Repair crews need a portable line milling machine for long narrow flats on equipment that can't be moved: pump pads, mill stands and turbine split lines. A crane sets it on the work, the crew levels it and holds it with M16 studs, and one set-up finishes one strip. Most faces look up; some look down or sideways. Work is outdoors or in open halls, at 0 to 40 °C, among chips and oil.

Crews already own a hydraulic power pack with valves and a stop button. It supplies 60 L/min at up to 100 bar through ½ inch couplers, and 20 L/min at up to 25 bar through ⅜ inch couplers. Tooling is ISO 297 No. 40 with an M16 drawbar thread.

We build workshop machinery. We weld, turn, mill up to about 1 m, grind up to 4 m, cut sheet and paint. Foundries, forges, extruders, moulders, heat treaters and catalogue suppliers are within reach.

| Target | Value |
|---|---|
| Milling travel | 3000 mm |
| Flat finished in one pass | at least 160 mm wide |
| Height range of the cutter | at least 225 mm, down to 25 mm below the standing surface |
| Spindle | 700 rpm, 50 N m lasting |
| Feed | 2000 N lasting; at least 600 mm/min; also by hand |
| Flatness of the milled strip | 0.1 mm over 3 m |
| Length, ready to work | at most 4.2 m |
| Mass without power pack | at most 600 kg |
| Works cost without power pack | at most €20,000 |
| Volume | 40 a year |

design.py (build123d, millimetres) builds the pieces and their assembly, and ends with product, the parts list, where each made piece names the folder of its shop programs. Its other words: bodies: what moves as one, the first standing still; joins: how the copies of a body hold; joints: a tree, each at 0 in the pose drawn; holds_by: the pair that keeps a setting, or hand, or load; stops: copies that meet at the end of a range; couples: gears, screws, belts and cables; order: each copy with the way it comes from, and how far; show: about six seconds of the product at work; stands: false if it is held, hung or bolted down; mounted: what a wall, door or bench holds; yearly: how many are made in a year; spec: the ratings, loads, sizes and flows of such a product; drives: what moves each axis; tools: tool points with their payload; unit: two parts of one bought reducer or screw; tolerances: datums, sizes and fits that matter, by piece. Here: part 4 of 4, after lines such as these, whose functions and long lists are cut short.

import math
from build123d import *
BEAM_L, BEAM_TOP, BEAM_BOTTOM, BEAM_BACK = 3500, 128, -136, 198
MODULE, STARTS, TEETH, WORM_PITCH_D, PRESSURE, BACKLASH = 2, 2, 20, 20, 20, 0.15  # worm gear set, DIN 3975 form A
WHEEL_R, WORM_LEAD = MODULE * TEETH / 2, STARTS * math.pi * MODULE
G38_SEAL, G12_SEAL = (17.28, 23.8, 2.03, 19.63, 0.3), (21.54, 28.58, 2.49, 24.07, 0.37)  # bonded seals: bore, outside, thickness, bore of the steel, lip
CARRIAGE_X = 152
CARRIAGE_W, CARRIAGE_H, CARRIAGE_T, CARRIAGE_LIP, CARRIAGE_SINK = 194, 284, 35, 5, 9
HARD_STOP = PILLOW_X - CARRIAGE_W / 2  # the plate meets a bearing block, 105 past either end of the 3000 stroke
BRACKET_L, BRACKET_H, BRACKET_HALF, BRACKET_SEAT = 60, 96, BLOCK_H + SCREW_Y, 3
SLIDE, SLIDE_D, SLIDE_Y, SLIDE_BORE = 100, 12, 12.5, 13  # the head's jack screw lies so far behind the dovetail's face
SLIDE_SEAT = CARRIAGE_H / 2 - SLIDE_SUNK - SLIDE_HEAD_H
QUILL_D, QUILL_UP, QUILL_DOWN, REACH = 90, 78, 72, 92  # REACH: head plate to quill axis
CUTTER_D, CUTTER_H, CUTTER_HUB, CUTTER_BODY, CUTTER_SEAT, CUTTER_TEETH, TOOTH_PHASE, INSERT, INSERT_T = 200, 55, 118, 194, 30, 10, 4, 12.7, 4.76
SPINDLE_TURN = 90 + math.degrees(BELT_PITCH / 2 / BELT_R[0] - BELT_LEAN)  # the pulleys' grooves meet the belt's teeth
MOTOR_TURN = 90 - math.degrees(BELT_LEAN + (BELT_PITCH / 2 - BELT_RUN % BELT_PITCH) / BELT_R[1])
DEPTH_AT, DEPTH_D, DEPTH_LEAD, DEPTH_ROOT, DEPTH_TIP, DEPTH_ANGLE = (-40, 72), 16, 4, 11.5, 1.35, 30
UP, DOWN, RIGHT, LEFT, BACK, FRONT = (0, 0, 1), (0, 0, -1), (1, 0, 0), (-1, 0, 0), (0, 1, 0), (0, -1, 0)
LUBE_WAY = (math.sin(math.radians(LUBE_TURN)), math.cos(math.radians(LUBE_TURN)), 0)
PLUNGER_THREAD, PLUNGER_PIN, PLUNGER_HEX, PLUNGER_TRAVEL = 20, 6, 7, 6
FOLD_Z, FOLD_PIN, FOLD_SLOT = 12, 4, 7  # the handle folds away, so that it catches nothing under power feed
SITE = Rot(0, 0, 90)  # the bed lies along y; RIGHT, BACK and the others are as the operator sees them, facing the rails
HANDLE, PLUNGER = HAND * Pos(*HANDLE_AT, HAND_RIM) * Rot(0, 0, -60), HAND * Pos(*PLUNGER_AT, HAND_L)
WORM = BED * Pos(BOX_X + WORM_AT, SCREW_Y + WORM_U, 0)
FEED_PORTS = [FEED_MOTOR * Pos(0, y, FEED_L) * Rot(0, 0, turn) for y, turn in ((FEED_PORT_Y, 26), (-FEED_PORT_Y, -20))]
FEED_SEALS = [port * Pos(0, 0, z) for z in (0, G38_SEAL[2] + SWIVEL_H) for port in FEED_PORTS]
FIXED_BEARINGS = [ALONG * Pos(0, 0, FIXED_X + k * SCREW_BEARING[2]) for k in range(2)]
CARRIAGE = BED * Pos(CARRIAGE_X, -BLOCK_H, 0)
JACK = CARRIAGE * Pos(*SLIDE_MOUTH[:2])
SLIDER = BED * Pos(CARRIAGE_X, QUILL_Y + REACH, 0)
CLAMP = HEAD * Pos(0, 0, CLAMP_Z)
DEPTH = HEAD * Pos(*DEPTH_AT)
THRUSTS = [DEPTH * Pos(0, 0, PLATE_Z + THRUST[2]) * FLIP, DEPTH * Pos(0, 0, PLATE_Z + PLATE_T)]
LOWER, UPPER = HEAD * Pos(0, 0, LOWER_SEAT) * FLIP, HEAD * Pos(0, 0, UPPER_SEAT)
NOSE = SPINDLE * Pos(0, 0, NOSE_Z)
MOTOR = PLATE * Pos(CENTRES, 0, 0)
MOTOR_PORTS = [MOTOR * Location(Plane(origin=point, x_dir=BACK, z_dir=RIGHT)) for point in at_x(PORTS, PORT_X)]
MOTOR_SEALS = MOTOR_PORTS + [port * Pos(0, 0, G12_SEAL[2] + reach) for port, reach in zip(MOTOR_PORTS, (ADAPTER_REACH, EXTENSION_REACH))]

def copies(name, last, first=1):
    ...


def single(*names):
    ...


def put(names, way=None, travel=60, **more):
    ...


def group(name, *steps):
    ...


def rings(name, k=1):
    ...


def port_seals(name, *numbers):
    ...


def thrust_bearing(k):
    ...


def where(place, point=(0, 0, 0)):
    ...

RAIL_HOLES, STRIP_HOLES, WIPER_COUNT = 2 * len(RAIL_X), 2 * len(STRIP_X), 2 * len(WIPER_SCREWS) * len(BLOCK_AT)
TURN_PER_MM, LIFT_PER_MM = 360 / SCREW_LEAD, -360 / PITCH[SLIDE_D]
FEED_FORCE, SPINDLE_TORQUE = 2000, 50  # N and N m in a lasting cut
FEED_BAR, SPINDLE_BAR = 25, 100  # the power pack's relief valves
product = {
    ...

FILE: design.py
    "joints": [
        {"name": "carriage", "type": "slide", "on": "bed", "moves": "carriage", "at": where(CARRIAGE), "axis": where(SITE, RIGHT), "range": [-HARD_STOP - CARRIAGE_X, HARD_STOP - CARRIAGE_X]},
        {"name": "feed screw", "type": "hinge", "on": "bed", "moves": "feed screw", "at": where(FIXED_BEARINGS[1]), "axis": where(SITE, RIGHT)},
        {"name": "plunger", "type": "slide", "on": "feed screw", "moves": "plunger", "at": where(PLUNGER), "axis": where(SITE, RIGHT), "range": [0, PLUNGER_TRAVEL],
         "holds_by": ["Index plunger body-1", "Index plunger pin-1"]},
        {"name": "handle", "type": "hinge", "on": "feed screw", "moves": "handle", "at": where(HANDLE, (0, 0, FOLD_Z)), "axis": where(Location((0, 0, 0), HANDLE.orientation), FRONT), "range": [0, 90],
         "holds_by": ["Handle base-1", "Handle grip-1"]},
        {"name": "worm", "type": "hinge", "on": "bed", "moves": "worm", "at": where(WORM), "axis": UP},
        # The slide screw lifts and lowers the head, and the two middle gib screws lock it for the cut.
        # With cutter, dowel and flange screws out, the clamp turns on its captive pivot by 90 (motor on top) or 180 degrees and is bolted again, which is no joint here
        {"name": "head slide", "type": "slide", "on": "carriage", "moves": "head", "at": where(SLIDER), "axis": UP, "range": [0, SLIDE], "holds_by": ["Gib-1", "Carriage plate-1"]},
        {"name": "slide screw", "type": "hinge", "on": "carriage", "moves": "slide screw", "at": where(JACK, (0, 0, SLIDE_SEAT)), "axis": UP, "range": [SLIDE * LIFT_PER_MM, 0],
         "holds_by": ["Slide nut-1", "Slide screw-1"]},  # at 2.9 degrees of lead the thread locks itself
        # The quill's 150 and the head slide's 100 make up the 250 of vertical travel
        {"name": "quill", "type": "slide", "on": "head", "moves": "quill", "at": where(CLAMP), "axis": UP, "range": [-QUILL_DOWN, QUILL_UP], "holds_by": ["Quill clamp-1", "Quill-1"]},
        {"name": "depth screw", "type": "hinge", "on": "quill", "moves": "depth screw", "at": where(THRUSTS[1]), "axis": UP, "range": [-QUILL_DOWN * 360 / DEPTH_LEAD, QUILL_UP * 360 / DEPTH_LEAD],
         "holds_by": ["Depth nut-1", "Depth screw-1"]},  # at 5.2 degrees of lead the thread locks itself
        {"name": "spindle", "type": "hinge", "on": "quill", "moves": "spindle", "at": where(LOWER), "axis": UP},
        {"name": "motor shaft", "type": "hinge", "on": "quill", "moves": "motor shaft", "at": where(MOTOR), "axis": UP},
    ],
    "stops": [
        {"joint": "carriage", "at": HARD_STOP - CARRIAGE_X, "between": ["Carriage plate-1", "Bearing block-1"]},
        {"joint": "carriage", "at": -HARD_STOP - CARRIAGE_X, "between": ["Carriage plate-1", "Bearing block-2"]},
        *[{"joint": "head slide", "at": end, "between": ["Slide nut-1", "Carriage plate-1"]} for end in (0, SLIDE)],
        *[{"joint": "quill", "at": end, "between": ["Quill-1", "Guide key-1"]} for end in (-QUILL_DOWN, QUILL_UP)],
    ],
    "couples": [
        {"follows": "feed screw", "drive": "carriage", "ratio": -TURN_PER_MM, "between": ["Ball screw-1", "Ball nut-1"], "unit": True},
        {"follows": "worm", "drive": "feed screw", "ratio": -TEETH / STARTS, "between": ["Worm-1", "Worm wheel-1"]},
        {"follows": "head slide", "drive": "slide screw", "ratio": 1 / LIFT_PER_MM, "between": ["Slide nut-1", "Slide screw-1"]},
        {"follows": "quill", "drive": "depth screw", "ratio": DEPTH_LEAD / 360, "between": ["Depth nut-1", "Depth screw-1"]},
        {"follows": "motor shaft", "drive": "spindle", "between": ["Motor pulley-1", "Spindle pulley-1"], "belt": "Timing belt-1"},
    ],
    # Supply, from the power pack that stands apart: 60 L/min at up to 100 bar to the spindle motor's two couplers, and 20 L/min at up to 25 bar to the feed motor's.
    # Its valves drive and lock both motors, and the stop button on its pendant drops the pump. The scale runs on its own coin cell. No hose or cable stays on the machine.
    # The feed's peak is set by the torque limiter: at 3.5 N m the screw pushes with 4 kN, and it would buckle at 8.8 kN. At an end stop or a stalled cutter
    # the limiter ratchets until the feed is shut off, and takes up again by itself; the machine has no limit switch.
    "drives": [
        {"joint": "carriage", "by": ["Feed motor-1", "Feed motor shaft-1"], "rated": FEED_FORCE, "peak": 2 * FEED_FORCE, "speed": 12.9},
        {"joint": "spindle", "by": ["Spindle motor-1", "Spindle motor shaft-1"], "rated": SPINDLE_TORQUE, "peak": 2 * SPINDLE_TORQUE, "speed": 4200},
    ],
    "tools": [{"on": "Face mill-1", "at": where(NOSE, (0, 0, -CUTTER_SEAT)), "payload_kg": 0}],  # it carries nothing but its cutter
    "stands": False,
    "mounted": copies("Foot", 3),  # held down by studs in the work
    "order": [
        put(["Beam-1"]),
        put(copies("Foot", 3), DOWN),
        put(copies("Foot screw", 12), DOWN, 90),
        put(copies("Jack screw", 8), UP),
        put(copies("Back strip", 2), BACK),
        put(copies("Strip screw", STRIP_HOLES), BACK, 80),
        put(copies("Lifting point", 2) + copies("Lifting link", 2), UP),
        put(copies("Profile rail", 2), FRONT),
        put(copies("Rail screw", RAIL_HOLES), FRONT),
        put(copies("Rail plug", RAIL_HOLES), FRONT),
        put(copies("Bearing block dowel", 4), FRONT),
        put(copies("Runner block", 4) + copies("Block seals", 4) + copies("Block seal screw", WIPER_COUNT), LEFT, BEAM_L / 2 + CARRIAGE_X + CARRIAGE_W),
        put(["Grease nipple-1", "Grease nipple-3"], LEFT),
        put(["Grease nipple-2", "Grease nipple-4"], RIGHT),
        group("feed screw",
              put(single("Ball screw", "Ball nut")),
              put(["Ball nut nipple-1"], (0, *LUBE_WAY[:2]), 20),
              put(["Nut bracket-1"], LEFT, BEAM_L / 2 + CARRIAGE_X + BRACKET_L),
              put(copies("Ball nut screw", 6), RIGHT),
              put(["Seal sleeve-1"], RIGHT, 250),
              group("fixed block", put(["Bearing block-1"]), put(["Bearing block seal-1"], LEFT)),
              put(["@fixed block"], RIGHT, 250),
              put(rings("Fixed bearing", 1), RIGHT, 250),
              put(rings("Fixed bearing", 2), RIGHT, 250),
              put(["Ball screw lock nut-1"], RIGHT, 250),
              group("bearing cap", put(["Bearing cap-1"]), put(["Bearing cap seal-1"], RIGHT)),
              put(["@bearing cap"], RIGHT, 250),
              put(copies("Bearing cap screw", 4), RIGHT),
              put(["Seal sleeve-2"], LEFT),
              group("floating block", put(["Bearing block-2"]), put(["Bearing block seal-2"], RIGHT)),
              put(["@floating block"], LEFT),
              put(rings("Floating bearing"), LEFT),
              put(["Circlip-1"], LEFT)),
        put(["@feed screw"], FRONT, 100),
        put(copies("Bearing block washer", 4), FRONT),
        put(copies("Bearing block screw", 4), FRONT),
        put(["Carriage plate-1"], FRONT),
        put(copies("Carriage screw", 20), FRONT),
        put(["End plate-2"], LEFT),
        put(copies("End plate screw", 12, 7), LEFT),
        group("gearbox",
              put(["Gearbox housing-1"]),
              put(rings("Gear bearing", 2), LEFT, 90),
              group("worm wheel", put(["Wheel shaft-1"]), put(["Worm wheel-1"], RIGHT, 90), put(rings("Gear bearing", 1), LEFT)),
              put(["@worm wheel"], LEFT, 120),
              put(["Gearbox flange-1"], LEFT),
              put(["End plate-1"], LEFT),
              put(copies("Gearbox screw", 4), LEFT),
              group("worm", put(["Worm-1"]), put(rings("Gear bearing", 3), UP)),
              put(["@worm"], UP, 100, lead=WORM_LEAD, at=where(WORM)),
              put(rings("Worm bearing"), DOWN),
              put(["Worm circlip-1"], DOWN),
              put(["Gearbox nipple-1"], BACK),
              put(single("Torque limiter hub", "Torque limiter flange"), RIGHT),
              put(["Limiter set screw, thread lock-1"], BACK),
              put(["Clutch collar-1"], RIGHT),
              put(copies("Collar screw, thread lock", 4), RIGHT)),
        put(["@gearbox"], RIGHT, 200),
        put(copies("End plate screw", 6), RIGHT),
        put(["Handwheel key-1"], BACK),
        put(["Handwheel-1"], RIGHT),
        put(["Handwheel washer-1"], RIGHT),
        put(["Handwheel screw, thread lock-1"], RIGHT),
        put(single("Handle base", "Handle grip"), RIGHT),
        put(single("Index plunger body", "Index plunger pin"), RIGHT),
        group("feed motor",
              put(single("Feed motor", "Feed motor shaft")),
              put(["Feed motor key-1"], RIGHT),
              put(["Motor adapter-1"], DOWN),
              put(copies("Feed motor screw", 3), DOWN)),
        put(["@feed motor"], UP, 120),
        put(copies("Adapter screw", 4), UP),
        put(port_seals("Feed", 1, 2), UP),
        put(copies("Swivel adapter", 2), UP),
        put(port_seals("Feed", 3, 4), UP),
        put(copies("Elbow coupler", 2), UP),
        put(["Head plate-1"], UP, 300),
        put(["Gib-1"], UP, 300),
        put(copies("Gib screw", 2) + copies("Gib adjusting screw, thread lock", 2), LEFT),
        put(["Slide nut-1"], FRONT),
        put(["Slide screw washer-1"], UP),
        put(["Slide screw-1"], UP, 220),
        put(["Slide screw circlip-1"], UP),
        group("spindle",
              put(["Spindle-1"]),
              group("nose cap", put(["Nose cap-1"]), put(["Nose seal-1"], UP)),
              put(["@nose cap"], UP, 400),
              put(["Lower bearing inner ring-1"], UP, 400),
              group("quill", put(["Quill-1"]), put(["Lower bearing outer ring-1"], DOWN), put(["Upper bearing outer ring-1"], UP)),
              put(["@quill"], UP, 400),
              put(["Upper bearing inner ring-1"], UP, 130),
              put(["Spindle lock nut-1"], UP, 130),
              put(["Quill dowel-1"], UP),
              group("tensioner", put(["Tension screw-1"]), put(["Tension lock nut-1"], LEFT), put(["Tension block-1"], LEFT)),
              group("belt plate", put(["Belt plate-1"]), put(["@tensioner"], DOWN), put(copies("Tension block screw", 2), DOWN)),
              put(["@belt plate"], UP, 120),
              put(copies("Quill screw", 6), UP),
              put(["Top seal-1"], UP, 90),
              put(single("Spindle motor", "Spindle motor end cover", "Spindle motor shaft"), DOWN, 70),
              put(copies("Spindle motor washer", 2), DOWN),
              put(copies("Spindle motor screw", 2), DOWN),
              put(["Spindle key-1"], where(Rot(0, 0, SPINDLE_TURN), RIGHT), 20),
              put(["Spindle motor key-1"], where(Rot(0, 0, MOTOR_TURN), RIGHT), 20),
              put(single("Spindle pulley", "Motor pulley"), UP),
              put(["Pulley lock nut-1"], UP),
              put(["Timing belt-1"], UP),
              put(["Pulley flange-1"], UP),
              put(["Motor pulley screw, thread lock-1"], UP),
              put(["Belt housing-1"], UP, 80),
              put(copies("Belt housing screw", 6), DOWN, 360),
              put(["Belt lid-1"], UP),
              put(copies("Lid screw", 6), UP)),
        group("head",
              put(["Quill clamp-1"]),
              put(["Clamp dowel-1"], BACK),
              put(["Depth nut-1"], UP),
              put(copies("Depth nut screw", 3), UP),
              put(["Depth screw-1"], UP, 120, lead=DEPTH_LEAD, at=where(DEPTH)),
              put(thrust_bearing(1), UP, 90),
              put(["@spindle"], UP, 280),
              put(["Guide key-1"], BACK),
              put(["Guide key screw-1"], RIGHT, 55),
              put(copies("Pinch screw", 2), FRONT, 90),
              put(thrust_bearing(2), UP),
              put(["Depth screw lock nut-1"], UP)),
        put(["@head"], FRONT),
        put(["Pivot screw-1"], UP, 90),
        put(copies("Clamp washer", 4), FRONT),
        put(copies("Clamp screw", 4), FRONT),
        put(port_seals("Spindle", 1, 2), RIGHT),
        put(single("Port adapter", "Port extension"), RIGHT),
        put(["Dust cap strap-1"], RIGHT),
        put(port_seals("Spindle", 3, 4), RIGHT),
        put(single("Coupler socket", "Coupler plug"), RIGHT),
        group("scale", put(single("Scale bar", "Scale reader")), put(["Scale bracket-1"], RIGHT), put(copies("Reader screw", 2), RIGHT)),
        put(["@scale"], LEFT),
        put(single("Scale clamp", "Scale bracket screw"), LEFT),
        put(copies("Scale clamp screw", 2), LEFT),
        put(copies("Drive key", 2), DOWN),
        put(copies("Drive key screw, thread lock", 2), DOWN),
        put(["Centring arbor-1"], DOWN, 100),
        group("drawbar", put(["Drawbar-1"]), put(["Drawbar head-1"], UP), put(["Drawbar pin-1"], where(Rot(0, 0, SPINDLE_TURN), RIGHT))),
        put(["@drawbar"], UP, 360),
        put(["Face mill-1", *copies("Cutter insert", CUTTER_TEETH)], DOWN, 30),
        put(copies("Cutter screw", 4), DOWN),
        put(["Cutter guard-1"], FRONT, 250),
        put(copies("Guard screw", 3), FRONT),
    ],
    "show": [
        {"move": {"slide screw": 60 * LIFT_PER_MM}, "seconds": 0.7},
        {"move": {"carriage": -1000}, "seconds": 1},
        {"move": {"slide screw": 0}, "seconds": 0.7},
        {"move": {"depth screw": -2700, "spindle": -720}, "seconds": 1},
        {"move": {"carriage": 700, "spindle": -4320}, "seconds": 3, "steady": True},
        {"move": {"depth screw": 3600, "spindle": -5040}, "seconds": 1},
    ],
    "tolerances": {
        # The pins' holes go through both pieces once these are screwed together and lined up; the programs drill each by itself
        "together": [["Drawbar", "Drawbar head"], ["Beam", "Bearing block"]],
    },
    "spec": {
        "grams": 539000,
        "rpm": 700,
        "mates": [["Spindle-1", "PCD 66.7"], ["Spindle motor-1", "G1/2"], ["Feed motor-1", "G3/8"]],
        # Each line from its coupler to the floor of the motor's port; the motors' insides are left out
        "flows": [*[{"of": "hydraulic oil", "bar": SPINDLE_BAR, "in": where(seal, (0, 0, 45)), "out": where(port, (0, 0, -20)), "bore": 11} for port, seal in zip(MOTOR_PORTS, MOTOR_SEALS[2:])],
                  *[{"of": "hydraulic oil", "bar": FEED_BAR, "in": where(seal, (55, 0, G38_SEAL[2] + 18)), "out": where(port, (0, 0, -22)), "bore": 7} for port, seal in zip(FEED_PORTS, FEED_SEALS[2:])]],
        "loads": [{"on": "Face mill-1", "newtons": FEED_FORCE, "way": where(SITE, LEFT)}, {"joint": "spindle", "newton_metres": SPINDLE_TORQUE}],
        "work": [{"drive": "depth screw", "by": "hand", "out": "quill", "travel": QUILL_UP + QUILL_DOWN, "newtons": 350},
                 {"drive": "slide screw", "by": "hand", "out": "head slide", "travel": SLIDE, "newtons": 600}],
    },
}
